**Background**

A chain of public racing-simulator centres needs a motion simulator racing seat: one driver sits in it with wheel and pedals, and it moves with the car on the screen. The chain runs the machines itself and pays for their repairs. It wants a middle-priced machine, 200 a year.

**Goals**

- Carry a driver of up to 120 kg. The seat adjusts by hand over at least 140 mm.
- Heave at least 15 mm up and down from the middle, roll 3 degrees and pitch 1.8 degrees each way.
- Reach 80 mm/s in heave, and start a lift at 1 g with the heaviest driver.
- Withstand a 500 N pull on the wheel and a 700 N push on the pedals.
- Run ten hours a day for 15,000 hours.
- Let a site technician change one failed drive unit within an hour, with hand tools, without dismantling the others.
- Offer shelf space for headset, keyboard and mouse.

**Constraints**

- In use, no more than 2.3 m long, 1.5 m wide and 1.7 m high. Each section carried in passes a door with 850 mm clear width.
- Total mass 120 kg without the driver.
- It stands unbolted on vinyl or carpet, indoors, and must not creep.
- One 230 V socket, at most 1,150 W. USB to the centre's PC.
- It carries the chain's 47-inch monitors: 1,170 x 650 mm, 13 kg, VESA 200 with M6.
- It accepts the chain's steering rims: six M5 on a 70 mm circle.
- A stop button within the driver's reach takes power off all motion, even if one switching element sticks. After a stop or power cut the machine sinks no faster than 50 mm/s.

## Design

## What one corner must lift

Heave, roll and pitch are all vertical moves at the edges of the frame, so I start with the corners. The moving part will weigh about 92 kg, an estimate. With the seat fully back, the driver's weight acts 212 mm ahead of the rear feet, which are 1,060 mm behind the front ones. Each rear foot then carries 1,177 N x 0.80 / 2 = 471 N, plus about 226 N of frame: 697 N. Four feet never share evenly, so I add a third and design for 930 N. Lifting that at 1 g takes 1.86 kN.

## Choosing what moves, and on what

| Question | Chosen | Alternative | Why it loses |
|---|---|---|---|
| Support | four vertical actuators at the corners | three, one at the front | a 120 kg person stepping on the side tube 700 mm ahead of the rear feet tips it: 1,177 N x 135 mm against about 903 N x 155 mm |
| Drive | ball screw, 5 mm lead | trapezoidal screw, about 35% efficient | 1.86 kN needs 4.2 N m, above the motor's 3.8 peak |
| Monitor | on its own stand | on the moving frame | 13 kg more to shake, high up, and it must come off at a door |
| Wheel support | one column from beyond the pedals | a post in front of the seat | it stands between the driver's shins |

A fourth drive costs money, and the controller must keep all four feet in one plane. In return the frame stands firmly while people climb in.

The stroke is 38 mm, the track 620 mm and the wheelbase 1,060 mm. That gives 19 mm of heave each way, 38/620 = 3.5 degrees of roll and 38/1,060 = 2.05 degrees of pitch. A 750 mm track would roll only 2.9 degrees, and a 1,250 mm wheelbase would pitch only 1.7.

## Motor against load

| | Needed | Available |
|---|---|---|
| Steady force | 0.93 kN | 1.3 N m x 2π x 0.9 / 5 mm = 1.47 kN, rated at 1.4 kN |
| Torque for a 1 g lift | 1.6 N m, plus about 0.6 for the rotor (estimate) | 3.8 N m |
| Speed | 80 mm/s | 100 mm/s at 1,200 rpm |

The motor sits on top, in line with the screw, and a jaw coupling joins them. A double-row angular contact bearing, size 3201, takes the thrust, so the motor's own bearings don't. An acetal key in a milled track stops the piston from turning. An acetal sleeve and ring guide it.

Roll lengthens the distance between the feet by 620 x (1 / cos 3.5° - 1) = 1.2 mm. Each foot therefore has a ball joint on a brass shoe that can slide 1.5 mm inside the foot against a rubber ring, while the rubber pad below stays put.

## A frame that bends under the seat

The hoop is 50 x 2 tube. With the seat fully forward and 2 g acting, each side carries 1.3 kN at 372 mm from the rear actuator: 314 N m, or 90 MPa. I allow 141 MPa in S235, and a 40 x 2 tube would reach 145.

Each actuator axis is 70 mm outside the hoop. Two 5 mm cheeks, welded to the hoop and to a short tube 68 mm below it, carry that offset. The casing is screwed to one cheek and stands 1 mm clear of the other, so nothing needs shimming. A folded tray ties left to right and carries the drive electronics.

Between seat and pedals a foot could slip through the frame and be caught as the rig comes down. An MDF floor panel closes the opening. It is screwed to the hoop, and its tongue rests on the cross tube under the seat. A 120 kg driver on one foot bends it with 1,177 N x 480 mm / 4 = 141 N m. If a strip 250 mm wide takes all of that, 18 mm board sees 10 MPa and 12 mm board 24; MDF breaks at about 20. The rear screw holes lie where the hoop carries 256 N m, and leave it at about 80 MPa.

The wheel column is 50 x 3 tube. The 500 N pull acts 608 mm above its foot, and the controls' weight adds 45 N m: 349 N m / 4,910 mm³ = 71 MPa. Its underside passes 108 mm above the released pedals.

## Pieces and how 200 a year are made

| Pieces | Material | Process | What it asks of the shape |
|---|---|---|---|
| Hoop, wheel column, stand arcs | S235 tube | bent or rolled | one 90 mm bend radius for hoop and column |
| Straight tubes | S235 tube | sawn, notched | fish-mouths from two sizes of hole saw, blunt lips |
| Trays, brackets, risers, control plates | S235, 5 mm | laser cut, folded where needed | 5 mm inside radius |
| Casing, bearing housing | 6063-T6 | one extrusion, machined | both fit the motor's 60 mm square flange |
| Piston, foot | 6061-T6 | turned | features round one axis |
| Guides | acetal | turned; key milled | sleeve and ring slit, so that they snap in |
| Bumpers, centring ring, foot pad | NBR; EPDM pad | die cut; top bumper moulded | flat |
| Module cases | DC01, 1.5 mm | laser cut, folded | open top |
| Shelves, floor panel | MDF | routed, painted | flat, plain holes |

Welding jigs pay at this volume; casting tools would not. Seat, slider, wheel base, pedals, motors, ball screws, bearings, contactors and power supply are bought.

## Power, leads and stopping

A 48 V supply in the stand feeds two drive modules, one under each tray, and each module runs two motors. Four motors at 200 W and the 100 W wheel base draw about 1,000 W from the mains at 90% efficiency; the monitor adds 150 W. That leaves nothing to spare, so the controller caps the four drives at 780 W together.

Motor and encoder leads run between the two levels of tube. Seven leads hang slack from the stand to the frame's nose, so that the motion doesn't pull on them. Each kind of lead to a module has its own plug, so a technician can't swap two kinds.

The stop button has two contacts. Each drops its own contactor, and the two are in series, so one stuck contactor doesn't keep the drives live. There are no holding brakes: relays short the motor windings and the rig sinks onto rubber bumpers.

## Building it and changing an actuator

Frame, column and stand are welded and powder coated first. Actuators are built on the bench. The floor panel is screwed on before the seat slider, whose release bar crosses it. The trays go onto the brackets, then each actuator is lowered through its tray, foot first: the foot is 48 mm across and the hole 52. Modules, seat, pedals and steering follow, and the stand is pushed over the nose.

To change an actuator, the technician props the frame, unplugs two leads and frees them from their clip. Four screws come out of the cheek and four from under the tray, and the unit lifts out.

## Check against the brief

| Target | Verdict |
|---|---|
| 120 kg driver | to be tested: hoop 90 MPa at 2 g and seat rated for 150 kg, but brackets, welds, guides and floor panel need a load test |
| Seat travel 140 mm | met: 160 mm |
| Heave, roll, pitch | met: 19 mm, 3.5 and 2.05 degrees against 15 mm, 3 and 1.8 |
| 80 mm/s; 1 g lift | speed met by calculation: 100 mm/s; lift to be tested under the power cap, though it needs only 2.2 of 3.8 N m |
| 500 N on wheel | to be tested: column 71 MPa, but its foot plate and bolts need a load test |
| 700 N on pedals | to be tested with the bought pedal set |
| 15,000 hours | to be tested. At 1.4 kN the screw lasts (13.5/1.4)³ = 897 million turns, against 540 million at a mean 50 mm/s; the bearing, rated about 10 kN with a thrust factor of 1.24, lasts only (10/(1.24 x 1.4))³ = 191 million. Its mean load has to be worked out; above about 1 kN it must give way to a stronger one. Fatigue where the risers are welded to the hoop, near its peak moment, has to be worked out too. The guides are unproven |
| Drive unit changed in an hour | to be tested |
| Shelf space | met: one top shelf, 1,290 x 745 mm overall, two side shelves |
| 2.3 x 1.5 x 1.7 m | met: about 2.05 x 1.29 x 1.48 m |
| 850 mm door | met: cockpit 704 mm wide, stand 758 mm deep |
| 120 kg total | missed: about 141 kg estimated, to be weighed, and the remedies below add to it. I see no cheap way to shed over 21 kg, so I ask the buyer: what mass is acceptable? |
| No creep on the floor | to be tested |
| 230 V, 1,150 W, USB | to be tested at the socket. Without a cap the steady sum is already about 1,150 W, and four drives at full force and speed take at least 4 x 4.2 kN x 0.1 m/s / 0.9 = 1.9 kW for about 0.4 s. The controller therefore caps the four drives at 780 W together, (780 + 100) / 0.9 + 150 = 1,128 W. At 88% efficiency that would be 1,150 W, so the final cap has to be set by measuring the draw at the socket; the 1 g lift has to be tested under it. USB depends on the link box |
| Monitor and rims | met: VESA 200 with M6, six M5 on 70 mm; 13 kg amid the 1,240 mm stand bar gives 40 N m / 2,690 mm³ = 15 MPa |
| Stop and sinking | to be tested: about 20 mm/s estimated. The button is on the wheel deck, 175 mm beyond the wheel's centre; if short drivers, strapped in, can't reach it, it must move nearer |
| Middle price, 200 a year | not costed; parts and labour must be priced |

These weak spots remain:

- The gap under the modules closes from 68 to 30 mm as the rig comes down, and it isn't guarded at the sides. Bystanders must be kept away. The floor panel keeps out the feet of a seated driver only; a bellows skirt down to a weighted ring on the floor must close off the underside all round. The skirt's folded height has to be worked out, and it must lift for an actuator change.
- The separate stand tips at a pull of roughly 85 N on the monitor's top edge, an estimate. It is no handhold. Front feet that reach further toward the driver must steady it against a grab; their length and their joint to the legs have to be worked out, and they must come off at a door.
- With a piston fully out, its two guides are only 22 mm apart between centres. Their side load and wear have to be calculated, and the guides set further apart if these are too high. I will inspect them after the first loaded test.
- The link box must join USB to the drives and also supervise the contactors. A stock box may not do both, so it may need its own board or a safety relay beside it.

The skirt, the longer feet and any board or relay added for the link box are not in the model that follows. These three, the sums on bearing, hoop welds and guides, the price and the buyer's answer on mass hold up its release; the power cap, a controller setting, must be in before delivery.

design.py (build123d, millimetres) builds the pieces and their assembly, and ends with product, the parts list, where each made piece names the folder of its shop programs. Its other words: bodies: what moves as one, the first standing still; joins: how the copies of a body hold; joints: a tree, each at 0 in the pose drawn; stops: copies that meet at the end of a range; loops: pins that close a linkage; couples: gears, screws, belts and cables; cables: drawn only; order: each copy with the way it comes from, and how far; show: about six seconds of the product at work; carries: the load of its use; yearly: how many are made in a year; spec: the ratings, loads, sizes and flows of such a product; drives: what moves each axis; tools: tool points with their payload; unit: two parts of one bought reducer or screw. Part 1 of 3:

FILE: design.py
"""Four-actuator motion cockpit with its monitor stand. The rig's frame: x to the right, y forward from the rear actuators, z up from the floor with all pistons in."""
import functools
import math

from build123d import *


# ---- Axes and pose
TRACK, WHEELBASE, STROKE, LEAD = 620, 1060, 38, 5
OUT_RIGHT, OUT_LEFT = 0.5, 37.5
ROLL = math.degrees(math.atan2(OUT_LEFT - OUT_RIGHT, TRACK))
CORNERS = {"rear right": (1, 0), "rear left": (-1, 0), "front right": (1, WHEELBASE), "front left": (-1, WHEELBASE)}

# ---- Frame
TUBE_D, FRAME_WALL, STAND_WALL, PLATE_T, PLATE_R = 50, 2, 1.5, 5, 5
TUBE_R = TUBE_D / 2
EDGE_BREAK, BRUSHED_HOLE = 0.3, 7  # the large plates are brushed: their outlines, and all openings larger than a hole of this diameter
COPE_D, ARC_COPE_D, COPE_LIP = TUBE_D + 0.1, TUBE_D + 0.5, 9  # fish-mouths on a straight tube and on an arc, and how far their lips stop short of its axis
PILOT_D = 4.1  # for 4.8 tapping screws; also the vent of a welded tube
SIDE_X, HOOP_Z, HOOP_FRONT, HOOP_CORNER_Y, HOOP_R, HOOP_DIP = 240, 166, 1290, -244, 90, 20
STUB_Z, STUB_L, LOW_CROSS_Y = 98, 260, 98
SPACER_D, SPACER_Y, SPIGOT_D, SPIGOT_L = 22, 55, 10, 4
SPACER_H = HOOP_Z - STUB_Z - TUBE_D
COLUMN_Y, COLUMN_Z = 1245, 530  # the wheel column stands beyond the pedals and comes back over the driver's feet
SEAT_Y, CROSS_Y = 192, 100
CROSS_YS = (CROSS_Y, 2 * SEAT_Y - CROSS_Y, WHEELBASE - CROSS_Y)  # two under the seat and one under the pedals
COLUMN_WALL, BEAM_WALL = 3, 4  # the wheel column and the tube that it stands on
CLIP_XS, HOOP_CLIP_YS, CLIP_REACH, CLIP_THREAD = (-83, 0, 83), (460, 780), 15.5, 4  # the two thick tubes are tapped for their clips
PAD_W, PAD_L, PAD_T = 64, 100, 8  # tapped pads, welded on wherever a plate is bolted to a tube
PAD_HOLES = [(x, y) for x in (-22, 22) for y in (-35, 35)]
PAD_TOP = HOOP_Z + TUBE_R + PAD_T
SADDLE_TIP, SADDLE_BACK = 2, TUBE_R + PAD_T - 1.5  # from the tube's axis
PANEL_T, PANEL_X, PANEL_BACK, PANEL_FRONT, TONGUE_X, TONGUE_BACK = 18, 254, 400, 870, 150, 274  # the floor panel between seat and pedals; its tongue passes between the seat risers
PANEL_SCREWS = [(x, y) for x in (SIDE_X, -SIDE_X) for y in (500, 820)]

# ---- Actuator trays and drive modules
TRAY_Z, TRAY_L, TRAY_W, TRAY_H, NOSE_HOLE, TUBE_NOTCH_R = 60, 704, 144, 38, 52, 27
FLOOR_Z = TRAY_Z + PLATE_T
TRAY_ENDS = [Rot(0, 0, turn) * Pos(TRACK / 2, 0) for turn in (0, 180)]
BRACKET_TOP, BRACKET_WEB_X, BRACKET_WEB_TOP, BRACKET_REACH, BRACKET_STEP = 205, 31, 125, 58, (-35, 184)
BRACKET_XS, BRACKET_ZS, SPARE_Z, BRACKET_HOLE = (-24, 24), (150, 170), 190, 6
CHEEK_GAP = 1  # the casing is screwed to one cheek; the other stands clear
LUG_L, LUG_W, LUG_HOLE, LUG_BOLTS = 64, 24, 7, [(x, 15) for x in BRACKET_XS]
CASE_L, CASE_W, CASE_H, CASE_T, CASE_EAR = 250, 126, 30, 1.5, 16
CASE_Y = (TRAY_W - CASE_W) / 2  # the wall with the sockets is flush with the tray and looks at the rig's middle
CASE_SCREWS = [(x, CASE_Y + y) for x in (-134, 134) for y in (-42, 42)]
VENT_XS, VENT_L, VENT_W = range(-70, 71, 20), 50, 4
BOARD_L, BOARD_W, BOARD_T, BOARD_EDGE, STANDOFF_L = 220, 116, 1.6, 70, 5
BOARD_HOLES = [(x, y) for x in (-105, 0, 105) for y in (-41, 52)]
BOARD_Z = TRAY_Z - CASE_H + STANDOFF_L
# Each kind of lead has a socket of its own family or number of ways, so that no plug fits another's: width, height and depth
SOCKETS = {"motor": (12, 12.6, 14.8),  # Mega-Fit 2 x 2
           "encoder": (13.2, 7.4, 9.9),  # Micro-Fit 2 x 3
           "power": (28.6, 9, 14.8),  # Sabre 1 x 3
           "link": (15.6, 4.4, 9.9),  # Micro-Fit 1 x 4
           "brake": (9.6, 10, 12.8)}  # Mini-Fit Jr 2 x 2
SOCKET_HOLES = {"motor": [(3, [0], [8.6]), (1.8, [-2.85, 2.85], [15.9, 21.4])],  # pegs and heavy pins: diameter, across, and behind the mouth
                "encoder": [(3, [0], [4.6])], "power": [(1.8, [-7.5, 0, 7.5], [15.7, 18.9])],
                "link": [(3, [-2.35, 2.35], [4.6])], "brake": [(3, [0], [6.6]), (1.8, [-2.1, 2.1], [13.9, 19.4])]}
SOCKET_XS = {"motor": (-72, 72), "encoder": (-94, 94), "power": (-30,), "link": (0,), "brake": (38,)}
PLUG_L, LAMP_XS, LAMP_H, LAMP_HOLE = 14, (16, 24), 6, 4
LEAD_D = {"motor": 7, "encoder": 5, "power": 8, "link": 5, "brake": 5, "stop": 5, "wheel": 6, "pedals": 4, "mains": 7, "core": 3}
RESISTOR_X, RESISTOR_L, RESISTOR_W, RESISTOR_H, RESISTOR_FOOT = 175, 65, 47.5, 24, 3.5  # on the tray, which is its heat sink
RESISTOR_BOLTS = [(x, y) for x in (-17.5, 17.5) for y in (-18.5, 18.5)]

# ---- Actuator, heights with the piston in
SQUARE, SQUARE_EDGE, PROFILE_HOLE, FLANGE_PCD, PILOT = 60, 4, 26, 70, 50  # the 60 mm servo flange: 50 pilot, four M5 on a 70 circle
NOSE_D, NOSE_Z, CASING_TOP, BORE_Z, MOTOR_Z, MOTOR_TOP = 46, 32, 205, 68, 220, 305
MOTOR_FLANGE, MOTOR_CAP, MOTOR_CAP_H = 7, 51, 9
NOSE_PILOT = NOSE_HOLE - 0.5  # locates the casing in the tray; the foot goes through the same hole
ROD_D, SLEEVE_D, SLEEVE_H, BUMPER_T, TOP_BUMPER_T = 35, 39, 28, 3, 8
WIPER_D, WIPER_H, WIPER_LIP_D, WIPER_Z = 43, 4, 41, NOSE_Z + 1
BARB, BARB_H, SLIT, GROOVE_PLAY = 0.6, 2, 4, 0.2  # both guides are slit, and snap behind a barb
PISTON_Z, SOCKET_Z, WELL_Z, WELL_D, RECESS_D = 16, 32, 46, 18, 27  # the recess takes a 19 socket spanner
HEAD_D, HEAD_Z, HEAD_H, RING_BORE, RING_H = 48, BORE_Z + BUMPER_T + STROKE, 22, 46, 6
HEAD_TOP, RING_Z = HEAD_Z + HEAD_H, HEAD_Z + BARB_H
KEY_W, KEY_L, KEY_H, KEY_Z, KEY_FLOOR = 8, 12, 10, HEAD_Z + 15, 19.5
KEY_TRACK, TRACK_Z, KEY_PLAY = (KEY_L + STROKE + 8, KEY_W), KEY_Z - STROKE / 2, 0.1
END_THREAD, SIDE_THREAD, NUT_THREAD = 15, 11, 12  # depths of the M5 threads
SCREW_D, SCREW_END, NUT_D, NUT_L, NUT_FLANGE, NUT_FLATS, NUT_T, NUT_PCD = 16, 50, 28, 50, 48, 40, 10, 38  # 16 x 5 ball screw, DIN 69051 nut
HOUSING_Z = HEAD_TOP + NUT_T + TOP_BUMPER_T
BEARING_ID, BEARING_OD, BEARING_W, CLIP_D, CLIP_T, CLIP_GROOVE = 12, 32, 15.9, 33.7, 1.2, 1.3  # bearing 3201, circlip DIN 472
BEARING_Z = HOUSING_Z + 4
BEARING_TOP = BEARING_Z + BEARING_W
JOURNAL_D, SHAFT_D, SHAFT_L = 10, 14, 30  # the 60 mm servo's standard shaft
HUB_D, HUB_L, JAW_L, HUB_Z, JAW_BORE, SPIDER_BORE = 32, 11, 13, 176, 19, 15  # jaw coupling; the motor's shaft reaches into its open spider
SHAFT_KEYS = {JOURNAL_D: (3, 8, 1.8), SHAFT_D: (5, 10, 3)}  # DIN 6885: width, length, depth in the shaft
COUPLING_TOP = HUB_Z + 2 * HUB_L + JAW_L
CLAMP_X, CLAMP_Y, CLAMP_Z = 10.5, -4, HUB_L / 2
CABLE_X, CABLE_Y, CABLE_Z = 37, 9, MOTOR_Z + 9
FOOT_D, FOOT_TOP_D, FOOT_H, SOLE_D, SOLE_T, FOOT_PAD_T = 48, 42, 11, 44, 3, 2
SOLE_SCREWS, SOLE_SUNK, SOLE_THREAD = [(0, -17.5), (0, 17.5)], 0.2, 4.5
SOLE_SINK = 6.72 + 2 * SOLE_SUNK
SHOE_D, SHOE_T, POCKET_D, FOOT_PLAY = 18, 6, 29, 0.4
SHOE_PIN, SHOE_PINS = 2.5, [(-6, 0), (6, 0)]  # for a pin spanner
CENTRING_T, CENTRING_SQUEEZE, FLOAT = 5, 0.3, 1.5  # full roll pushes each foot out by 0.6, against its rubber ring
BALL_D, STUD_H, STUD_D, COLLAR_D = 14, 21, 6, 12
BALL_Z, FOOT_MOUTH = FOOT_PAD_T + STUD_H, COLLAR_D + 2 * FLOAT


def on_circle(d, count=4, start=45):
    return [(d / 2 * math.cos(a), d / 2 * math.sin(a)) for a in (math.radians(start + 360 / count * k) for k in range(count))]


FLANGE_HOLES, NUT_HOLES = on_circle(FLANGE_PCD), on_circle(NUT_PCD)
PROFILE = [(sx * x, sy * y) for sx, sy in ((1, 1), (-1, 1), (-1, -1), (1, -1)) for x, y in [(SQUARE / 2, SQUARE / 2 - SQUARE_EDGE), (SQUARE / 2 - SQUARE_EDGE, SQUARE / 2)][::sx * sy]]
# Turned contours, as diameter and height, each from the end at which it is cut
SLEEVE_Z = BORE_Z - SLEEVE_H
CASING_BORE = [(PILOT + 2, CASING_TOP), (PILOT, CASING_TOP - 1), (PILOT, BORE_Z), (SLEEVE_D + 0.6, BORE_Z), (SLEEVE_D, BORE_Z - 0.3), (SLEEVE_D, SLEEVE_Z), (ROD_D + 1, SLEEVE_Z)]
CASING_SEAT = [(WIPER_LIP_D + 0.8, NOSE_Z), (WIPER_LIP_D, NOSE_Z + 0.4), (WIPER_LIP_D, WIPER_Z + WIPER_H), (ROD_D + 1, WIPER_Z + WIPER_H)]
CASING_GROOVES = [(WIPER_D, WIPER_Z, WIPER_Z + WIPER_H), (SLEEVE_D + 2 * BARB + GROOVE_PLAY, SLEEVE_Z, SLEEVE_Z + BARB_H + GROOVE_PLAY)]
CASING_NOSE = [(NOSE_D - 1.6, NOSE_Z), (NOSE_D, NOSE_Z + 0.8), (NOSE_D, TRAY_Z), (NOSE_PILOT - 2, TRAY_Z), (NOSE_PILOT, TRAY_Z + 1), (NOSE_PILOT, FLOOR_Z)]
HOUSING_SEAT = [(BEARING_OD + 1, HOUSING_Z), (BEARING_OD, HOUSING_Z + 0.5), (BEARING_OD, BEARING_TOP), (28, BEARING_TOP), (28, BEARING_TOP + 4)]
HOUSING_BORE = [(PILOT + 1, MOTOR_Z), (PILOT, MOTOR_Z - 0.5), (PILOT, MOTOR_Z - 3.5), (HUB_D + 4, MOTOR_Z - 3.5), (HUB_D + 4, BEARING_TOP + 4), HOUSING_SEAT[-1]]
HOUSING_SPIGOT = [(PILOT - 2, HOUSING_Z), (PILOT - 0.06, HOUSING_Z + 1), (PILOT - 0.06, CASING_TOP)]
RING_GROOVE = (RING_BORE, RING_Z, RING_Z + RING_H + GROOVE_PLAY)
PISTON_SKIN = [(ROD_D - 2, PISTON_Z), (ROD_D - 0.1, PISTON_Z + 1.5), (ROD_D - 0.1, HEAD_Z), (RING_BORE, HEAD_Z), (RING_BORE + 2 * BARB, HEAD_Z + 1.2), (RING_BORE + 2 * BARB, RING_GROOVE[2]), (HEAD_D, RING_GROOVE[2]), (HEAD_D, HEAD_TOP)]
PISTON_BORE = [(NUT_D + 1, HEAD_TOP), (NUT_D, HEAD_TOP - 0.5), (NUT_D, HEAD_TOP - NUT_L + NUT_T - 1), (WELL_D, HEAD_TOP - NUT_L + NUT_T - 1)]
PISTON_RECESS = [(RECESS_D + 1, PISTON_Z), (RECESS_D, PISTON_Z + 0.5), (RECESS_D, SOCKET_Z), (10, SOCKET_Z)]
SLEEVE_SKIN = [(SLEEVE_D - 0.6, SLEEVE_H), (SLEEVE_D, SLEEVE_H - 0.3), (SLEEVE_D, BARB_H), (SLEEVE_D + 2 * BARB, BARB_H), (SLEEVE_D + 2 * BARB, BARB), (SLEEVE_D, 0)]
RING_SKIN, SHOE_SKIN = ([(d - 0.6, h), (d, h - 0.3), (d, 0.3), (d - 0.6, 0)] for d, h in ((PILOT - 0.1, RING_H), (SHOE_D, SHOE_T)))
FOOT_SKIN = [(FOOT_TOP_D - 1, FOOT_H), (FOOT_TOP_D, FOOT_H - 0.5), (FOOT_D, 3.5), (FOOT_D, 0.5)]
POCKET_TOP = SOLE_T + SHOE_T + FOOT_PLAY
FOOT_BORE = [(SOLE_D, 0.5), (SOLE_D, SOLE_T), (POCKET_D + 1, SOLE_T), (POCKET_D, SOLE_T + 0.5), (POCKET_D, POCKET_TOP)]

# ---- Seat mount
RAIL_X, RAIL_Z, RAIL_H, SEAT_TRAVEL = 178, 254, 32, (-60, 100)
RISER_L, RISER_LEAN, RISER_INNER, RAIL_BOLT_Y, RAIL_L = 400, 30, 156, 150, 400
RISER_HOLE, RISER_HOLE_Y, RISER_HOLE_UP = 8, 186, 23
GUSSET_TOE, GUSSET_SNIPE = 160, 8
SEAT_BOLT_Y, SEAT_BOLT_Z, SEAT_BOLT_STEP, SIDE_BRACKET_L, EAR_R = 140, 402, 24, 370, 18
INSERT, INSERT_T, INSERT_BOSS = 26, 5, 13  # the seat's nut plates
SLOT_L, SLOT_W, BEZEL_RIM, BEZEL_T = 74, 27, 7.5, 4
CORE_OUT, CORE_IN, SLOT_PULLS = 240, 45, [(0, 0, -1), (0, 0, -1), (1, 0, 0), (-1, 0, 0)]
HARNESS_AT, HARNESS_SLANT, LAP_AT, LAP_SLANT = (2.85, 5.85), 28, (108, 462), 22

# ---- Controls
DECK_Z, DECK_Y, DECK_L, DECK_XS, COLUMN_TOP_Y, EDGE_H = 703, 725, 190, (-210, 120), 740, 28
BASE_BOLTS = [(x, y) for x in (-75, 75) for y in (-55, 55)]
STOP_X, STOP_BOLTS = -168, [(-20, -27), (20, 27)]
WHEEL_Y, WHEEL_Z, WHEEL_TILT, WHEEL_D, GRIP_D, WHEEL_PCD = 550, 815, 18, 270, 30, 70  # six M5 on a 70 circle, as on all racing rims
WHEEL_BUTTONS = [(x, 11) for x in (-95, 95)]
PEDAL_PLATE_Y, PEDAL_PLATE_L, PEDAL_PAD_Y = 1040, 300, 100
PEDAL_BOLTS = [(x, y) for x in (-118, 118) for y in (-110, 110)]
PEDAL_XS, PEDAL_PIVOT, PEDAL_SWING = (-100, 0, 100), (-30, 28), 16
PEDAL_Z, SPRING_AT = PAD_TOP + PLATE_T, (6, 111)

# ---- Stand
ARC_R, ARC_Y, ARC_END_Y, UPPER_Z, LOWER_Z = 620, 1120, 1012, 755, 392
LEG_Y, BAR_Y, REAR_LEG_ANGLE, POST_ANGLE, LEG_JOINT_Z = 1050, 1105, 60, 34, 166
PLUG_H, BAND_H, LEG_SPIGOT_L, LEG_SCREW = 5, 8, 30, 16
SHELF_T, SHELF_R, SHELF_Y, SHELF_SLOT, SHELF_SCREW_ANGLES = 16, 645, 1020, 66, (10, 62, 118, 170)
SIDE_SHELF_X, SIDE_SHELF_Y, SIDE_SHELF_T, SIDE_SCREW_ANGLES = 278, 1130, 12, (8, 24, 52)
CABINET_W, CABINET_Y, CABINET_Z, CABINET_H, CABINET_T, SUPPLY_Y = 96, 1440, (UPPER_Z + LOWER_Z) / 2, UPPER_Z - LOWER_Z - 20, 2, 1610
SUPPLY_BOLTS = [(x, z) for x in (-25, 25) for z in (-75, 75)]
LINK_BOLTS, LINK_CLIP_AT, EARTH_AT = SUPPLY_BOLTS[1::2], SUPPLY_BOLTS[2], SUPPLY_BOLTS[0]
CONTACTOR_W, CONTACTOR_H, CONTACTOR_D, CONTACTOR_FOOT, CONTACTOR_EARS = 45, 58, 57, 3, (-35, 35)
CONTACTOR_Y, CONTACTOR_ZS = -115, (50, -50)  # from the supply's middle
CONTACTOR_BOLTS = [(CONTACTOR_Y, z + ear) for z in CONTACTOR_ZS for ear in CONTACTOR_EARS]
POWER_CLIPS = [(CONTACTOR_Y + y + CLIP_REACH, -150) for y in (-16, 16)]
MONITOR_W, MONITOR_H, MONITOR_D, MONITOR_Z, MONITOR_RIM = 1170, 650, 56, 1152, 62
VESA, VESA_T, VESA_W = 200, 3, 236  # VESA 200 x 200, M6
VESA_HOLES = on_circle(VESA * math.sqrt(2))
POST_TOP, POST_CLIP_Z = MONITOR_Z + VESA_W / 2 + 10, 850

# ---- Seat: rows from the headrest down the back to the front of the pan.
# Each has the middle (y, z), the corner (x, y, z) and the bolster's top (x, y, z); an x of 0 lies on the flat flank.
SEAT_ROWS = [
    (-136, 1278, 58, -131, 1278, 76, -118, 1280),
    (-145, 1216, 66, -140, 1216, 85, -126, 1218),
    (-154, 1156, 77, -149, 1156, 98, -134, 1158),
    (-162, 1100, 90, -156, 1100, 115, -136, 1102),
    (-168, 1040, 102, -160, 1040, 131, -128, 1043),
    (-172, 980, 124, -161, 977, 154, -117, 986),
    (-177, 922, 188, -147, 912, 215, -70, 940),
    (-181, 858, 238, -128, 842, 251, 46, 918),
    (-180, 790, 206, -134, 778, 222, -40, 808),
    (-169, 715, 176, -140, 712, 194, -58, 724),
    (-150, 632, 178, -116, 635, 193, -52, 642),
    (-128, 560, 184, -80, 555, 202, -10, 570),
    (-86, 470, 0, -34, 465, 0, 60, 526),
    (-48, 388, 0, -10, 385, 0, 128, 518),
    (-14, 328, 0, 18, 332, 0, 186, 516),
    (70, 332, 0, 90, 338, 0, 244, 512),
    (170, 335, 0, 182, 341, 0, 308, 498),
    (270, 339, 0, 276, 345, 0, 362, 468),
    (360, 350, 0, 360, 350, 0, 398, 426),
    (415, 352, 182, 415, 350, 213, 428, 376),
    (465, 340, 178, 465, 338, 213, 474, 354),
    (510, 322, 178, 510, 320, 213, 518, 334),
]
FLANK_X, FLANK_Z, FLANK_LEAN = 204, 335, 5  # the flat flank that the side brackets hold: its x at that height, and its lean
LIP = (12, 24, 36, 48)  # the rolled-out lip
PULL_ANGLE, SHELL_T, HEM_T, ROLL_W = 30, 4.5, 5, 9
PULL = Vector(0, 1, 0).rotate(Axis.X, PULL_ANGLE)
SEAT_FRAME = Rot(PULL_ANGLE - 90, 0, 0)  # the seat is drawn as its shell lies in the laminating mould, Z along the pull
RIB, RIB_H, RIB_W, RIB_FALL = [(140, 790), (50, 615), (48, 575), (158, 350)], 10, 22, 110  # the right crease of the raised X, as x and z; its height, outer flank and inner slope
COLUMNS = [k / 2 for k in range(11)] + [6, 7, 8, 9, 10, 10.5]
ROWS = [2, 3, 4] + [k / 2 for k in range(10, 29)] + [15, 16, 17, 18, 19]
HEM_COLUMNS = [6, 6, 6.2, 6.9, 7, 6.9, 6.3, 5.5, 7, 8.3, *[8.4] * 9, 6.4, 5, 5]  # how far in the cover's hem reaches, row by row
HEM_ROWS = (3.05, 18.4)
PADDING, EDGE_PADDING, FLANK_PADDING = 14, 8, 20
CUSHIONS = [(2.2, 5.2, 10), (6.8, 13.4, 18), (14.0, 19.0, 30)]  # head, back and pan: first row, last row, added thickness


# ================================================================ Shapes that several pieces share
def turned(contour):
    """A contour of diameters and heights, revolved about Z."""
    with BuildPart() as body:
        with BuildSketch(Plane.XZ) as section:
            Polygon(*[(d / 2, z) for d, z in contour], align=None)
        revolve(section.sketch, Axis.Z)
    return body.part


def to_axis(contour):
    return [(0, contour[0][1]), *contour, (0, contour[-1][1])]


def bush_bore(d, height, edge=0.3):
    return [(d + 2 * edge, 0), (d, edge), (d, height - edge), (d + 2 * edge, height)]


def rod(d, z0, z1, x=0, y=0):
    return Solid.make_cylinder(d / 2, z1 - z0, Plane((x, y, z0)))


def bore(d, at, along, depth, point=False):
    """A drilled hole; with the drill's cone if it is blind."""
    contour = [(0, 0), (d, 0), (d, depth), (0, depth + point * d / 2 * math.tan(math.radians(20)))]
    return Plane(at, z_dir=along) * turned(contour)


def tapped(d, pitch, at, along, thread):
    """A blind tapped hole: the thread, and the core drilled three pitches further."""
    return bore(d, at, along, thread) + bore(d - pitch, at, along, thread + 3 * pitch, True)


def folded(line, t, r, plane, length):
    """Sheet whose mid-line runs through those corners of the plane, with inside radius r, extruded to both sides."""
    points = [Vector(p) for p in line]
    lefts = [Vector(0, 0, 1).cross(b - a).normalized() for a, b in zip(points, points[1:])]
    shifts = [lefts[0]] + [(a + b) / (1 + a.dot(b)) for a, b in zip(lefts, lefts[1:])] + [lefts[-1]]
    faces = {side: [p + shift * side * t / 2 for p, shift in zip(points, shifts)] for side in (-1, 1)}
    with BuildPart() as sheet:
        with BuildSketch(plane) as section:
            Polygon(*faces[-1], *faces[1][::-1], align=None)
            for side, corners in faces.items():
                for corner, a, b in zip(corners[1:], lefts, lefts[1:]):
                    fillet(section.vertices().sort_by_distance(corner)[0], r if side * a.cross(b).Z > 0 else r + t)
        extrude(section.sketch, length / 2, both=True)
    return sheet.part


def cut_edges(plate, t):
    """The cut edges that a hand meets, on both faces of a plate of that thickness."""
    normals = {}
    for face in plate.faces():
        for edge in face.edges():
            normals.setdefault(edge, []).append(face.normal_at(edge @ 0.5))
    holes = {edge for face in plate.faces() for rim in face.inner_wires() if rim.length < math.pi * BRUSHED_HOLE for edge in rim.edges()}
    return [edge for edge, n in normals.items() if n[0].dot(n[-1]) < 0.5 and abs(edge.length - t) > 0.001 and edge not in holes]


def bent(corners, radius):
    with BuildLine(mode=Mode.PRIVATE) as line:
        FilletPolyline(*corners, radius=radius)
    return line.wire()


def swept_tube(path, d, wall):
    with BuildPart() as tube:
        with BuildSketch(Plane(path @ 0, z_dir=path % 0)) as section:
            Circle(d / 2)
            Circle(d / 2 - wall, mode=Mode.SUBTRACT)
        sweep(section.sketch, path)
    return tube.part


# Straight tubes lie along X: span between the axes they meet (or to a square end), wall, fish-mouth's diameter at start and end, holes as (x, way in, diameter)
LEG_START = LEG_JOINT_Z + BAND_H
TUBES = {
    "cross tube": (2 * SIDE_X, FRAME_WALL, (COPE_D, COPE_D), [(SIDE_X + x - CLIP_REACH, (0, 1, 0), PILOT_D) for x in CLIP_XS]),
    "column beam": (2 * SIDE_X, BEAM_WALL, (COPE_D, COPE_D), [(SIDE_X + CLIP_XS[0] - CLIP_REACH, (0, 1, 0), CLIP_THREAD)]),
    "stub tube": (STUB_L, FRAME_WALL, (0, 0), [(STUB_L / 2 + y, (0, 0, -1), SPIGOT_D + 0.2) for y in (-SPACER_Y, SPACER_Y)]),
    "foot tube": (LEG_JOINT_Z - PLUG_H, STAND_WALL, (0, 0), [(LEG_JOINT_Z - PLUG_H - LEG_SCREW, (0, 1, 0), 5.5)]),
    "front leg": (UPPER_Z - LEG_START, STAND_WALL, (0, COPE_D), [(LEG_SCREW, (0, 1, 0), 5.5)]),
    "rear leg": (LOWER_Z - LEG_START, STAND_WALL, (0, ARC_COPE_D), [(LEG_SCREW, (0, 1, 0), 5.5)]),
    "stand post": (UPPER_Z - LOWER_Z, STAND_WALL, (ARC_COPE_D, ARC_COPE_D), [(90, (0, 1, 0), PILOT_D)]),
    "stand bar": (2 * ARC_R, STAND_WALL, (COPE_D, COPE_D), [(90, (0, 1, 0), PILOT_D)]),
    "monitor post": (POST_TOP - UPPER_Z, STAND_WALL, (COPE_D, 0), [(POST_CLIP_Z - UPPER_Z, (0, 1, 0), PILOT_D)]),
}


def sawn_ends(name):
    span, _, copes, _ = TUBES[name]
    return COPE_LIP * bool(copes[0]), span - COPE_LIP * bool(copes[1])


def straight_tube(name):
    span, wall, copes, holes = TUBES[name]
    start, end = sawn_ends(name)
    with BuildPart() as tube:
        with BuildSketch(Plane.YZ.offset(start)):
            Circle(TUBE_R)
            Circle(TUBE_R - wall, mode=Mode.SUBTRACT)
        extrude(amount=end - start)
        for x, cope in zip((0, span), copes):
            if cope:
                add(rod(cope, -TUBE_D, TUBE_D, x), mode=Mode.SUBTRACT)
        for x, way, d in holes:
            add(bore(d, Vector(x, 0, 0) - Vector(way) * TUBE_R, way, TUBE_R), mode=Mode.SUBTRACT)
    return tube.part


# ================================================================ Frame
HOOP_LINE = [(SIDE_X, HOOP_FRONT), (SIDE_X, HOOP_CORNER_Y), (0, HOOP_CORNER_Y + SIDE_X * math.tan(math.radians(HOOP_DIP))), (-SIDE_X, HOOP_CORNER_Y), (-SIDE_X, HOOP_FRONT)]
SPACERS = [(x, y0 + y) for y0 in (0, WHEELBASE) for x in (SIDE_X, -SIDE_X) for y in (-SPACER_Y, SPACER_Y)]
SPACER_SKIN = [(SPIGOT_D - 1, SPACER_H + SPIGOT_L), (SPIGOT_D, SPACER_H + SPIGOT_L - 0.5), (SPIGOT_D, SPACER_H), (SPACER_D, SPACER_H), (SPACER_D, 0), (SPIGOT_D, 0), (SPIGOT_D, 0.5 - SPIGOT_L), (SPIGOT_D - 1, -SPIGOT_L)]


def make_main_hoop():
    with BuildPart() as hoop:
        add(swept_tube(bent(HOOP_LINE, HOOP_R), TUBE_D, FRAME_WALL))
        add([rod(SPIGOT_D + 0.2, -TUBE_R, 0, x, y) for x, y in SPACERS], mode=Mode.SUBTRACT)
        add([bore(PILOT_D, (SIDE_X - TUBE_R, y, 0), (1, 0, 0), TUBE_R) for y in HOOP_CLIP_YS], mode=Mode.SUBTRACT)
        add([rod(PILOT_D, 0, TUBE_D, x, y) for x, y in PANEL_SCREWS], mode=Mode.SUBTRACT)
    return hoop.part


def make_floor_panel():
    """Keeps the driver's feet out of the gap under the frame; lies on the hoop and on the cross tube under the seat."""
    with BuildPart() as panel:
        with BuildSketch() as plan:
            Polygon((-PANEL_X, PANEL_BACK), (-TONGUE_X, PANEL_BACK), (-TONGUE_X, TONGUE_BACK), (TONGUE_X, TONGUE_BACK), (TONGUE_X, PANEL_BACK), (PANEL_X, PANEL_BACK), (PANEL_X, PANEL_FRONT), (-PANEL_X, PANEL_FRONT), align=None)
            fillet(plan.vertices(), 8)
            with Locations(*PANEL_SCREWS):
                Circle(2.75, mode=Mode.SUBTRACT)
        extrude(amount=PANEL_T)
    return panel.part


def make_cross_tube():
    return straight_tube("cross tube")


def make_column_beam():
    return straight_tube("column beam")


def make_stub_tube():
    return straight_tube("stub tube")


def make_spacer():
    return turned(to_axis(SPACER_SKIN))


def pad_plate(hole):
    with BuildPart() as plate:
        with BuildSketch():
            RectangleRounded(PAD_W, PAD_L, 5)
            with Locations(*PAD_HOLES):
                Circle(hole / 2, mode=Mode.SUBTRACT)
        extrude(amount=PAD_T)
    return plate.part


def make_weld_pad():
    return pad_plate(8)


def make_pad_saddle():
    """Welded to each end of the column's pad, above and in the corner below, it leads its moment round the tube instead of into the tube's crown"""
    with BuildPart() as saddle:
        with BuildSketch():
            with Locations((0, (SADDLE_TIP + SADDLE_BACK) / 2)):
                RectangleRounded(PAD_W, SADDLE_BACK - SADDLE_TIP, 2)
            Circle(COPE_D / 2, mode=Mode.SUBTRACT)
        extrude(amount=PAD_T)
    return saddle.part


def rail_slots(z):
    """Cross slots through the plate that lies on that height, in which the sliders are set parallel and to the seat's width."""
    with BuildPart() as slots:
        with BuildSketch(Plane.XY.offset(z)) as plan:
            with Locations((RAIL_X, -RAIL_BOLT_Y), (RAIL_X, RAIL_BOLT_Y)):
                SlotOverall(13, 8.5)
        extrude(plan.sketch, PLATE_T)
    return slots.part


RISER_FOOT = (SIDE_X, HOOP_Z + TUBE_R + PLATE_T / 2 * math.sin(math.radians(RISER_LEAN)) - 0.25)
RISER_KNEE = RISER_FOOT[0] - (RAIL_Z - PLATE_T / 2 - RISER_FOOT[1]) * math.tan(math.radians(RISER_LEAN))
RISER_WEB = Plane((RISER_FOOT[0], 0, RISER_FOOT[1]), (0, 1, 0), Vector(1, 0, 0).rotate(Axis.Y, -RISER_LEAN))


def make_seat_riser(brushed=True):
    with BuildPart() as riser:
        add(folded([RISER_FOOT, (RISER_KNEE, RAIL_Z - PLATE_T / 2), (RISER_INNER, RAIL_Z - PLATE_T / 2)], PLATE_T, PLATE_R, Plane.XZ, RISER_L))
        add(rail_slots(RAIL_Z - PLATE_T), mode=Mode.SUBTRACT)
        with BuildSketch(RISER_WEB):
            with Locations((-RISER_HOLE_Y, RISER_HOLE_UP), (RISER_HOLE_Y, RISER_HOLE_UP)):
                Circle(RISER_HOLE / 2)
        extrude(amount=PLATE_T, both=True, mode=Mode.SUBTRACT)
        if brushed:
            chamfer(cut_edges(riser.part, PLATE_T), EDGE_BREAK)
    return riser.part


def make_riser_gusset():
    """Stands on a cross tube right under the seat's rail, so that the riser doesn't bend the hoop's wall"""
    lean, low, high = math.radians(RISER_LEAN), HOOP_Z + TUBE_R, RAIL_Z - PLATE_T
    web = lambda z: (RISER_FOOT[0] - PLATE_T / 2 / math.cos(lean) - (z - RISER_FOOT[1]) * math.tan(lean), z)
    with BuildPart() as gusset:
        with BuildSketch() as plan:
            Polygon((GUSSET_TOE, low), web(low), web(high), (GUSSET_TOE, high), align=None)
            chamfer(plan.vertices().sort_by(Axis.X)[-2:], GUSSET_SNIPE)
        extrude(amount=PLATE_T)
    return gusset.part


def in_plan(place, points):
    return [tuple((place * Pos(*p)).position)[:2] for p in points]


CHEEK_YS = (-(SQUARE + PLATE_T) / 2, (SQUARE + PLATE_T) / 2 + CHEEK_GAP)
LUGS = [Pos(0, y, FLOOR_Z) * Rot(0, 0, turn) * Pos(0, PLATE_T / 2) for y, turn in zip(CHEEK_YS, (180, 0))]
TRAY_THREADS = {4: CASE_SCREWS + in_plan(Pos(RESISTOR_X, 0), RESISTOR_BOLTS), 6: [p for end in TRAY_ENDS for lug in LUGS for p in in_plan(end * lug, LUG_BOLTS)]}


def make_actuator_tray(brushed=True):
    """A channel that ties each pair of brackets together; its flanges are notched for the tubes and taper to the ends."""
    half, bend_top = TRAY_W / 2 - PLATE_T / 2, PLATE_T + PLATE_R
    with BuildPart() as tray:
        add(folded([(-half, TRAY_H), (-half, PLATE_T / 2), (half, PLATE_T / 2), (half, TRAY_H)], PLATE_T, PLATE_R, Plane.YZ, TRAY_L))
        with BuildSketch(Plane.XZ):
            Polygon((SIDE_X + TUBE_NOTCH_R + 5, TRAY_H), (TRAY_L / 2, bend_top + 2), (TRAY_L / 2, TRAY_H), align=None)
            with Locations((SIDE_X, STUB_Z - TRAY_Z)):
                Circle(TUBE_NOTCH_R)
            mirror(about=Plane.YZ)
        extrude(amount=TRAY_W, both=True, mode=Mode.SUBTRACT)
        with BuildSketch():
            with Locations(*TRAY_ENDS):
                Circle(NOSE_HOLE / 2)
                with Locations(*FLANGE_HOLES):
                    Circle(2.75)
            for d, points in TRAY_THREADS.items():
                with Locations(*points):
                    Circle(d / 2)
        extrude(amount=PLATE_T, mode=Mode.SUBTRACT)
        if brushed:
            chamfer(cut_edges(tray.part, PLATE_T), EDGE_BREAK)
    return tray.part


def make_bracket_cheek():
    """One stands fore and one aft of each actuator, welded to both frame tubes: they carry its lift, and the tray does not."""
    (step_x, step_z), toe = BRACKET_STEP, (TRAY_L - TRACK) / 2
    with BuildPart() as cheek:
        with BuildSketch() as plan:
            Polygon((-BRACKET_REACH, FLOOR_Z), (toe, FLOOR_Z), (toe, BRACKET_WEB_TOP), (BRACKET_WEB_X, BRACKET_WEB_TOP), (BRACKET_WEB_X, BRACKET_TOP), (step_x, BRACKET_TOP), BRACKET_STEP, (-BRACKET_REACH, step_z), align=None)
            fillet([v for v in plan.vertices() if v.X > 1 - BRACKET_REACH and v.Y > FLOOR_Z + 1], 3)
            with Locations((SIDE_X - TRACK / 2, HOOP_Z), (SIDE_X - TRACK / 2, STUB_Z)):
                Circle(COPE_D / 2, mode=Mode.SUBTRACT)
            with Locations(*[(x, z) for x in BRACKET_XS for z in (*BRACKET_ZS, SPARE_Z)]):
                Circle(BRACKET_HOLE / 2, mode=Mode.SUBTRACT)
        extrude(amount=PLATE_T)
    return cheek.part


def make_bracket_web():
    """Joins the two cheeks outboard of the actuator."""
    with BuildPart() as web:
        with BuildSketch():
            Rectangle(SQUARE + CHEEK_GAP, BRACKET_WEB_TOP - FLOOR_Z, align=Align.MIN)
        extrude(amount=PLATE_T)
    return web.part


def make_bracket_lug():
    """Welded to the foot of each cheek, for the tray's screws."""
    with BuildPart() as lug:
        with BuildSketch() as plan:
            Rectangle(LUG_L, LUG_W, align=(Align.CENTER, Align.MIN))
            fillet(plan.vertices().group_by(Axis.Y)[-1], 5)
            with Locations(*LUG_BOLTS):
                Circle(LUG_HOLE / 2, mode=Mode.SUBTRACT)
        extrude(amount=PLATE_T)
    return lug.part


def make_module_case(brushed=True):
    x, y, ear, low, high = CASE_L / 2 - CASE_T / 2, CASE_W / 2 - CASE_T / 2, CASE_L / 2 + CASE_EAR, CASE_T / 2, CASE_H - CASE_T / 2
    board_top = STANDOFF_L + BOARD_T
    with BuildPart() as case:
        with Locations((0, CASE_Y)):
            add(folded([(-ear, high), (-x, high), (-x, low), (x, low), (x, high), (ear, high)], CASE_T, CASE_T, Plane.XZ, CASE_W - 4 * CASE_T - 2))
            add(folded([(-y, CASE_H - 0.5), (-y, low), (y, low), (y, CASE_H - 0.5)], CASE_T, CASE_T, Plane.YZ, CASE_L - 4 * CASE_T - 2))
        with BuildSketch():
            with Locations(*CASE_SCREWS):
                Circle(2.25)
            with Locations(*BOARD_HOLES):
                Circle(2.1)
            with Locations(*[(vx, -8) for vx in VENT_XS]):
                SlotOverall(VENT_L, VENT_W, rotation=90)
        extrude(amount=CASE_H, mode=Mode.SUBTRACT)
        with BuildSketch(Plane.XZ.offset(-TRAY_W / 2)):  # windows for the plugs with their latches, and for the lamps
            for kind, (width, height, _) in SOCKETS.items():
                with Locations(*[(sx, board_top - 0.5) for sx in SOCKET_XS[kind]]):
                    RectangleRounded(width + 2, height + 4, 1, align=(Align.CENTER, Align.MIN))
            with Locations(*[(lx, board_top + LAMP_H) for lx in LAMP_XS]):
                Circle(LAMP_HOLE / 2)
        extrude(amount=CASE_T, mode=Mode.SUBTRACT)
        if brushed:
            chamfer(cut_edges(case.part, CASE_T), EDGE_BREAK)
    return case.part


def make_drive_board():
    with BuildPart() as board:
        with BuildSketch():
            with Locations((0, BOARD_EDGE)):
                Rectangle(BOARD_L, BOARD_W, align=(Align.CENTER, Align.MAX))
            with Locations(*BOARD_HOLES):
                Circle(1.6, mode=Mode.SUBTRACT)
            for kind, holes in SOCKET_HOLES.items():
                for d, across, behind in holes:
                    with Locations(*[(x + dx, BOARD_EDGE - dy) for x in SOCKET_XS[kind] for dx in across for dy in behind]):
                        Circle(d / 2, mode=Mode.SUBTRACT)
        extrude(amount=BOARD_T)
    return board.part


def plug_nose(kind, play=0):
    """What goes into a socket, keyed by one cut corner. Sockets and plugs are drawn about the lower edge of the mouth, which looks along Y."""
    width, height, depth = SOCKETS[kind]
    with BuildPart() as nose:
        with BuildSketch(Plane.XZ) as section:
            with Locations((0, height / 2)):
                Rectangle(width - 1.6 - 2 * play, height - 1.6 - 2 * play)
            chamfer(section.vertices().sort_by_distance((width, 0))[0], 1.2)
        extrude(section.sketch, depth - 3 - play)
    return nose.part


def socket(kind):
    width, height, depth = SOCKETS[kind]
    with BuildPart() as body:
        Box(width, depth, height, align=(Align.CENTER, Align.MAX, Align.MIN))
        add(plug_nose(kind), mode=Mode.SUBTRACT)
        with BuildSketch(Plane.YZ) as ramp:
            Polygon((-3, height), (-1, height), (-3, height + 0.8), align=None)
        extrude(ramp.sketch, 1.5, both=True)
    return body.part


LATCH = [(5, 0), (7, 0), (7, 1.2), (PLUG_L, 1.6), (PLUG_L, 2.6), (7, 2.2), (-5.5, 2.2), (-5.5, 1.2), (-4, 0.2), (-3.05, 0.2), (-3.05, 1.2), (5, 1.2)]


def plug(kind):
    width, height, _ = SOCKETS[kind]
    with BuildPart() as body:
        Box(width, PLUG_L, height, align=(Align.CENTER, Align.MIN, Align.MIN))
        add(plug_nose(kind, 0.1))
        with BuildSketch(Plane.YZ) as latch:
            Polygon(*[(y, height + z) for y, z in LATCH], align=None)
        extrude(latch.sketch, 2, both=True)
    return body.part


def make_brake_resistor():
    with BuildPart() as resistor:
        with BuildSketch():
            Rectangle(RESISTOR_L, RESISTOR_W)
            with Locations(*RESISTOR_BOLTS):
                Circle(2.2, mode=Mode.SUBTRACT)
        extrude(amount=RESISTOR_FOOT)
        with BuildSketch(Plane.YZ):
            Rectangle(27, RESISTOR_H, align=(Align.CENTER, Align.MIN))
            with Locations((0, 14)):
                with GridLocations(27, 4, 2, 4):
                    Rectangle(5, 2, mode=Mode.SUBTRACT)
        extrude(amount=RESISTOR_L / 2, both=True)
    return resistor.part


# ================================================================ Actuator
def square_bar(z0, z1):
    with BuildPart() as bar:
        with BuildSketch(Plane.XY.offset(z0)):
            Polygon(*PROFILE, align=None)
        extrude(amount=z1 - z0)
    return bar.part


def make_casing():
    with BuildPart() as casing:
        add([square_bar(FLOOR_Z, CASING_TOP), turned(to_axis(CASING_NOSE))])
        add(turned(to_axis(CASING_BORE + CASING_SEAT[::-1])), mode=Mode.SUBTRACT)
        add([rod(*groove) for groove in CASING_GROOVES], mode=Mode.SUBTRACT)
        add([tapped(5, 0.8, (x, y, z), (0, 0, inward), END_THREAD) for z, inward in ((CASING_TOP, -1), (FLOOR_Z, 1)) for x, y in FLANGE_HOLES], mode=Mode.SUBTRACT)
        add([tapped(5, 0.8, (x, -SQUARE / 2, z), (0, 1, 0), SIDE_THREAD) for x in BRACKET_XS for z in BRACKET_ZS], mode=Mode.SUBTRACT)
        with BuildSketch(Plane.XZ):  # the key's track, shut by the bracket's cheek
            with Locations((0, TRACK_Z)):
                SlotOverall(*KEY_TRACK, rotation=90)
        extrude(amount=SQUARE, mode=Mode.SUBTRACT)
    return casing.part


def make_bearing_housing():
    with BuildPart() as housing:
        add([square_bar(CASING_TOP, MOTOR_Z), turned(to_axis(HOUSING_SPIGOT))])
        add(turned(to_axis(HOUSING_BORE + HOUSING_SEAT[-2::-1])), mode=Mode.SUBTRACT)
        add(rod(CLIP_D, BEARING_Z - CLIP_GROOVE, BEARING_Z), mode=Mode.SUBTRACT)
        add([rod(5.5, CASING_TOP, MOTOR_Z, x, y) for x, y in FLANGE_HOLES], mode=Mode.SUBTRACT)
        add(bore(6.5, (CLAMP_X, -SQUARE / 2, HUB_Z + CLAMP_Z), (0, 1, 0), SQUARE / 2), mode=Mode.SUBTRACT)  # for the coupling's clamp screw
    return housing.part


def make_piston():
    with BuildPart() as piston:
        add(turned(PISTON_SKIN + PISTON_BORE + [(WELL_D, WELL_Z), (10, WELL_Z)] + PISTON_RECESS[::-1]))
        add(rod(PILOT, *RING_GROOVE[1:]) - rod(*RING_GROOVE), mode=Mode.SUBTRACT)
        add([tapped(5, 0.8, (x, y, HEAD_TOP), (0, 0, -1), NUT_THREAD) for x, y in NUT_HOLES], mode=Mode.SUBTRACT)
        with BuildSketch(Plane.XZ.offset(KEY_FLOOR)):
            with Locations((0, KEY_Z)):
                SlotOverall(KEY_L, KEY_W, rotation=90)
        extrude(amount=KEY_H, mode=Mode.SUBTRACT)
    return piston.part


BUMPER_SIZES = (PILOT - 1, ROD_D + 1.5)


def slit_bush(skin, d):
    with BuildPart() as bush:
        add(turned(skin + bush_bore(d, skin[0][1])))
        Box(SLIT, PILOT, 2 * PILOT, align=(Align.CENTER, Align.MAX, Align.CENTER), mode=Mode.SUBTRACT)
    return bush.part


def make_guide_sleeve():
    return slit_bush(SLEEVE_SKIN, ROD_D)


def make_guide_ring():
    return slit_bush(RING_SKIN, RING_BORE)


def make_guide_key():
    with BuildPart() as key:
        with BuildSketch():
            SlotOverall(KEY_L - KEY_PLAY, KEY_W - KEY_PLAY)
        extrude(amount=KEY_H)
    return key.part


def make_bumper():
    with BuildPart() as bumper:
        with BuildSketch():
            Circle(BUMPER_SIZES[0] / 2)
            Circle(BUMPER_SIZES[1] / 2, mode=Mode.SUBTRACT)
        extrude(amount=BUMPER_T)
    return bumper.part


def make_top_bumper():
    """Lies on the ball nut's flange and stands 3 above the screws' heads: the rig rests on it when it is off."""
    with BuildPart() as bumper:
        with BuildSketch():
            Circle(NUT_FLANGE / 2)
            Rectangle(NUT_FLANGE, NUT_FLATS, mode=Mode.INTERSECT)
            Circle(SCREW_D / 2 + 2, mode=Mode.SUBTRACT)
            for x, y in NUT_HOLES:
                SlotCenterPoint((1.3 * x, 1.3 * y), (x, y), 9, mode=Mode.SUBTRACT)
        extrude(amount=TOP_BUMPER_T, taper=1)
    return bumper.part


def make_foot():
    with BuildPart() as foot:
        add(turned(FOOT_SKIN + FOOT_BORE + [(FOOT_MOUTH, POCKET_TOP), (FOOT_MOUTH, FOOT_H)]))
        add([tapped(3, 0.5, (*p, SOLE_T), (0, 0, 1), SOLE_THREAD) for p in SOLE_SCREWS], mode=Mode.SUBTRACT)
    return foot.part


def make_foot_sole():
    """A steel disc that spreads the shoe's load over the rubber pad."""
    with BuildPart() as sole:
        add(rod(SOLE_D - 0.3, 0, SOLE_T))
        with Locations(*SOLE_SCREWS):
            add(turned(to_axis([(SOLE_SINK, 0), (3.4, (SOLE_SINK - 3.4) / 2), (3.4, SOLE_T)])), mode=Mode.SUBTRACT)
    return sole.part


def make_foot_pad():
    """Grips the floor harder than the shoe grips the sole, so that the foot stays where it is put."""
    with BuildPart() as pad:
        with BuildSketch():
            Circle(SOLE_D / 2)
        extrude(amount=FOOT_PAD_T)
    return pad.part


CENTRING_SIZES = (POCKET_D + 2 * CENTRING_SQUEEZE, SHOE_D - 2 * CENTRING_SQUEEZE)


def make_centring_ring():
    """Rubber of 80 Shore A, squeezed between shoe and foot: it leaves no play, and gives as the rig rolls"""
    with BuildPart() as ring:
        with BuildSketch():
            Circle(CENTRING_SIZES[0] / 2)
            Circle(CENTRING_SIZES[1] / 2, mode=Mode.SUBTRACT)
        extrude(amount=CENTRING_T)
    return ring.part


def make_foot_shoe():
    with BuildPart() as shoe:
        add(turned(SHOE_SKIN + [(STUD_D, 0), (STUD_D, SHOE_T)]))
        add([rod(SHOE_PIN, 0, SHOE_T, *p) for p in SHOE_PINS], mode=Mode.SUBTRACT)
    return shoe.part


def make_ball_joint_stud():
    seat = SOLE_T + SHOE_T
    with BuildPart() as stud:
        add([rod(STUD_D, SOLE_T + 0.5, seat), rod(COLLAR_D, seat, seat + 4), rod(8, seat, STUD_H)])
        with BuildSketch(Plane.XY.offset(SOLE_T)):
            RegularPolygon(1.5, 6, major_radius=False)
        extrude(amount=3.5, mode=Mode.SUBTRACT)
        with Locations((0, 0, STUD_H)):
            Sphere(BALL_D / 2)
    return stud.part


def make_ball_joint_socket():
    with BuildPart() as cup:
        with BuildSketch(Plane.XY.offset(BALL_Z - 4.5)):
            RegularPolygon(9.5, 6, major_radius=False)
        extrude(amount=SOCKET_Z - BALL_Z + 4.5)
        add(rod(10, SOCKET_Z, SOCKET_Z + 14))
        with Locations((0, 0, BALL_Z)):
            Sphere(BALL_D / 2 + 0.05, mode=Mode.SUBTRACT)
    return cup.part


SCREW_HUB, MOTOR_HUB = Pos(0, 0, HUB_Z), Pos(0, 0, COUPLING_TOP) * Rot(0, 0, 90) * Rot(180, 0, 0)


def key_seat(shaft):
    """Where a shaft's key lies, in its hub's frame: opposite the slit."""
    return Plane((SHAFT_KEYS[shaft][2] - shaft / 2, 0, HUB_L / 2), (0, 0, 1), (-1, 0, 0)).location


def parallel_key(shaft):
    width, length, _ = SHAFT_KEYS[shaft]
    with BuildPart() as key:
        with BuildSketch() as plan:
            SlotOverall(length, width)
        extrude(plan.sketch, width)
    return key.part


def make_screw_key():
    return parallel_key(JOURNAL_D)


def make_motor_key():
    return parallel_key(SHAFT_D)


def make_ball_screw():
    with BuildPart() as spindle:
        add(turned(to_axis([(SCREW_D - 2, SCREW_END), (SCREW_D, SCREW_END + 1), (SCREW_D, BEARING_Z), (BEARING_ID, BEARING_Z), (BEARING_ID, HUB_Z - 1), (JOURNAL_D, HUB_Z - 1), (JOURNAL_D, HUB_Z + HUB_L - 0.5), (JOURNAL_D - 1, HUB_Z + HUB_L)])))
        add(SCREW_HUB * key_seat(JOURNAL_D) * parallel_key(JOURNAL_D), mode=Mode.SUBTRACT)
    return spindle.part


def make_ball_nut():
    with BuildPart() as nut:
        with BuildSketch(Plane.XY.offset(HEAD_TOP)):
            Circle(NUT_FLANGE / 2)
            Rectangle(NUT_FLANGE, NUT_FLATS, mode=Mode.INTERSECT)
            with Locations(*NUT_HOLES):
                Circle(2.75, mode=Mode.SUBTRACT)
        extrude(amount=NUT_T)
        add(rod(NUT_D - 0.02, HEAD_TOP + NUT_T - NUT_L, HEAD_TOP))
        add(rod(SCREW_D, 0, CASING_TOP), mode=Mode.SUBTRACT)
    return nut.part


def make_bearing_inner():
    return turned([(BEARING_ID, 0), (19, 0), (19, 3), (22, 3), (22, BEARING_W - 3), (19, BEARING_W - 3), (19, BEARING_W), (BEARING_ID, BEARING_W)])


def make_bearing_outer():
    return turned([(BEARING_OD - 1.2, 0), (BEARING_OD, 0.6), (BEARING_OD, BEARING_W - 0.6), (BEARING_OD - 1.2, BEARING_W), (26, BEARING_W), (26, BEARING_W - 0.5), (19.1, BEARING_W - 0.5), (19.1, BEARING_W - 2.95), (22.06, BEARING_W - 2.95), (22.06, 2.95), (19.1, 2.95), (19.1, 0.5), (26, 0.5), (26, 0)])


def make_circlip():
    with BuildPart() as clip:
        with BuildSketch():
            Circle(CLIP_D / 2)
            with Locations((0, -0.6)):
                Circle(CLIP_D / 2 - 2.6, mode=Mode.SUBTRACT)
            with Locations((-5.6, -13.2), (5.6, -13.2)):
                Circle(2.4)
                Circle(1.25, mode=Mode.SUBTRACT)
            Rectangle(6.6, CLIP_D, align=(Align.CENTER, Align.MAX), mode=Mode.SUBTRACT)
        extrude(amount=CLIP_T)
    return clip.part

def make_lock_nut():
    with BuildPart() as nut:
        add(turned([(12, 0), (17, 0), (22, 1), (22, 4), (12, 4)]))
        with PolarLocations(11, 4):
            Box(4, 3, 10, mode=Mode.SUBTRACT)
    return nut.part


def wedges(angles, width, inner, z0, z1):
    """Sectors of the coupling's ring, for its jaws and its spider's legs."""
    with BuildPart() as sectors:
        with BuildSketch(Plane.XY.offset(z0)) as plan:
            for angle in angles:
                Polygon((0, 0), *[(HUB_D * math.cos(a), HUB_D * math.sin(a)) for a in (math.radians(angle - width / 2), math.radians(angle + width / 2))], align=None)
            Circle(HUB_D / 2, mode=Mode.INTERSECT)
            Circle(inner / 2, mode=Mode.SUBTRACT)
        extrude(plan.sketch, z1 - z0)
    return sectors.part


def coupling_hub(shaft):
    """A clamping hub with two jaws, a keyway, a slit, and a screw hole across the slit."""
    width, _, depth = SHAFT_KEYS[shaft]
    with BuildPart() as hub:
        add([rod(HUB_D, 0, HUB_L), wedges((90, 270), 45, JAW_BORE, HUB_L, HUB_L + JAW_L - 1.5)])
        add(rod(shaft, 0, HUB_L), mode=Mode.SUBTRACT)
        Box(shaft / 2 - depth + width + 0.2, width, HUB_L, align=(Align.MAX, Align.CENTER, Align.MIN), mode=Mode.SUBTRACT)
        Box(HUB_D, 1, 2 * HUB_L, align=(Align.MIN, Align.CENTER, Align.CENTER), mode=Mode.SUBTRACT)
        add([bore(d, (CLAMP_X, y, CLAMP_Z), (0, -1, 0), HUB_D) for d, y in ((6, CLAMP_Y), (3.3, 0), (3, HUB_D / 2))], mode=Mode.SUBTRACT)
    return hub.part


def make_screw_hub():
    return coupling_hub(JOURNAL_D)


def make_motor_hub():
    return coupling_hub(SHAFT_D)


def make_spider():
    with BuildPart() as spider:
        add([wedges((45, 135, 225, 315), 45, SPIDER_BORE + 1, 0, JAW_L), rod(JAW_BORE - 0.4, 0, JAW_L)])
        add(rod(SPIDER_BORE, 0, JAW_L), mode=Mode.SUBTRACT)
    return spider.part


def make_wiper():
    return turned([(WIPER_D, 0), (WIPER_D, WIPER_H), (ROD_D + 2, WIPER_H), (ROD_D + 2, 1), (ROD_D - 0.1, -1.5), (ROD_D - 0.1, -3), (ROD_D + 1, -3), (WIPER_LIP_D - 0.4, 0)])


def make_motor():
    with BuildPart() as motor:
        add([square_bar(MOTOR_Z, MOTOR_Z + MOTOR_FLANGE), rod(PILOT - 0.04, MOTOR_Z - 3, MOTOR_Z)])
        with BuildSketch(Plane.XY.offset(MOTOR_Z + MOTOR_FLANGE)) as plan:
            Rectangle(SQUARE - 1, SQUARE - 1)
            chamfer(plan.vertices(), 9)
        extrude(amount=MOTOR_TOP - MOTOR_CAP_H - MOTOR_Z - MOTOR_FLANGE)
        with BuildSketch(Plane.XY.offset(MOTOR_TOP)) as cap:  # the encoder's cap
            Rectangle(MOTOR_CAP, MOTOR_CAP)
            chamfer(cap.vertices(), 10)
        extrude(amount=-MOTOR_CAP_H)
        chamfer(motor.faces().sort_by(Axis.Z)[-1].edges(), 1)
        add([rod(10, MOTOR_Z + MOTOR_FLANGE, MOTOR_TOP, x, y) + rod(5.5, MOTOR_Z, MOTOR_TOP, x, y) for x, y in FLANGE_HOLES], mode=Mode.SUBTRACT)
        with Locations((5 - CABLE_X + 3, 0, CABLE_Z)):  # the leads' outlet, facing down
            Box(2 * (CABLE_X - SQUARE / 2) + 14, 4 * CABLE_Y - 2, 14, align=(Align.CENTER, Align.CENTER, Align.MIN))
        add(rod(SHAFT_D + 0.08, MOTOR_Z - 3, MOTOR_TOP - 15), mode=Mode.SUBTRACT)
    return motor.part


def make_motor_shaft():
    (width, length, _), end = SHAFT_KEYS[SHAFT_D], MOTOR_Z - SHAFT_L
    with BuildPart() as shaft:
        add(turned(to_axis([(SHAFT_D - 1, end), (SHAFT_D, end + 0.5), (SHAFT_D, MOTOR_TOP - 15.05)])))
        with BuildSketch(Plane(MOTOR_HUB * key_seat(SHAFT_D))):  # the keyway is open at the shaft's end; the spider keeps the key in its hub
            with Locations(((SHAFT_L - length) / 2, 0)):
                SlotOverall(SHAFT_L, width)
        extrude(amount=width, mode=Mode.SUBTRACT)
    return shaft.part


# ================================================================ Seat, bought whole
def flank_x(z):
    return FLANK_X + (z - FLANK_Z) * math.tan(math.radians(FLANK_LEAN))


def seat_row(y0, z0, x1, y1, z1, x2, y2, z2):
    """The control points of one row, from the left lip to the right. Column 5 is the corner, 9 the bolster's top."""
    corner, top = (x1 or flank_x(z1), y1, z1), (x2 or flank_x(z2), y2, z2)
    half = [(corner[0] * f, y0 + (y1 - y0) * f**2.2, z0 + (z1 - z0) * f**2.2) for f in (0, 0.21, 0.42, 0.63, 0.84)]
    half += [tuple(c + (t - c) * f for c, t in zip(corner, top)) for f in (0, 0.25, 0.55, 0.85, 1)]
    half += [(top[0] + reach, y2 + 4 * PULL.Y, z2 + 4 * PULL.Z) for reach in LIP]
    return [(-x, y, z) for x, y, z in half[:0:-1]] + half


SEAT_NET = [seat_row(*row) for row in SEAT_ROWS]


def ease(t):
    t = min(max(t, 0), 1)
    return t * t * (3 - 2 * t)


def weights(t):
    """The four control points that bear on t in a cubic B-spline, with their shares."""
    i, f = int(t), t - int(t)
    return list(zip(range(i - 1, i + 3), ((1 - f) ** 3 / 6, (3 * f**3 - 6 * f * f + 4) / 6, (-3 * f**3 + 3 * f * f + 3 * f + 1) / 6, f**3 / 6)))


def plain(a, b):
    """The smooth bucket at column a (0 in the middle) and row b."""
    shares = [(u * v, SEAT_NET[j][i]) for j, v in weights(b) for i, u in weights(a + len(SEAT_NET[0]) // 2)]
    return tuple(sum(w * p[k] for w, p in shares) for k in range(3))


def normal(face, a, b, span=0):
    """Points from the shell to the driver; a span of columns evens it out, as thick padding does in a corner."""
    return (Vector(face(a + span + 0.02, b)) - Vector(face(a - span - 0.02, b))).cross(Vector(face(a, b + 0.02)) - Vector(face(a, b - 0.02))).normalized()


def slot_plane(at, out, slant):
    """Where a belt slot lies: Z out of the shell, X along the slot and falling by the slant."""
    level = Vector(0, 0, 1).cross(out).normalized()
    return Plane(at, level * math.cos(math.radians(slant)) - Vector(0, 0, math.sin(math.radians(slant))) + out * out.Z * math.sin(math.radians(slant)), out)


def both_sides(plane):
    flip = lambda v: Vector(-v.X, v.Y, v.Z)
    return [plane, Plane(flip(plane.origin), flip(plane.x_dir), flip(plane.z_dir))]


FLANK_OUT = Vector(1, 0, 0).rotate(Axis.Y, FLANK_LEAN)
HARNESS = slot_plane(plain(*HARNESS_AT), -normal(plain, *HARNESS_AT), HARNESS_SLANT)
SLOTS = both_sides(HARNESS) + both_sides(slot_plane((flank_x(LAP_AT[1]), *LAP_AT), FLANK_OUT, LAP_SLANT))
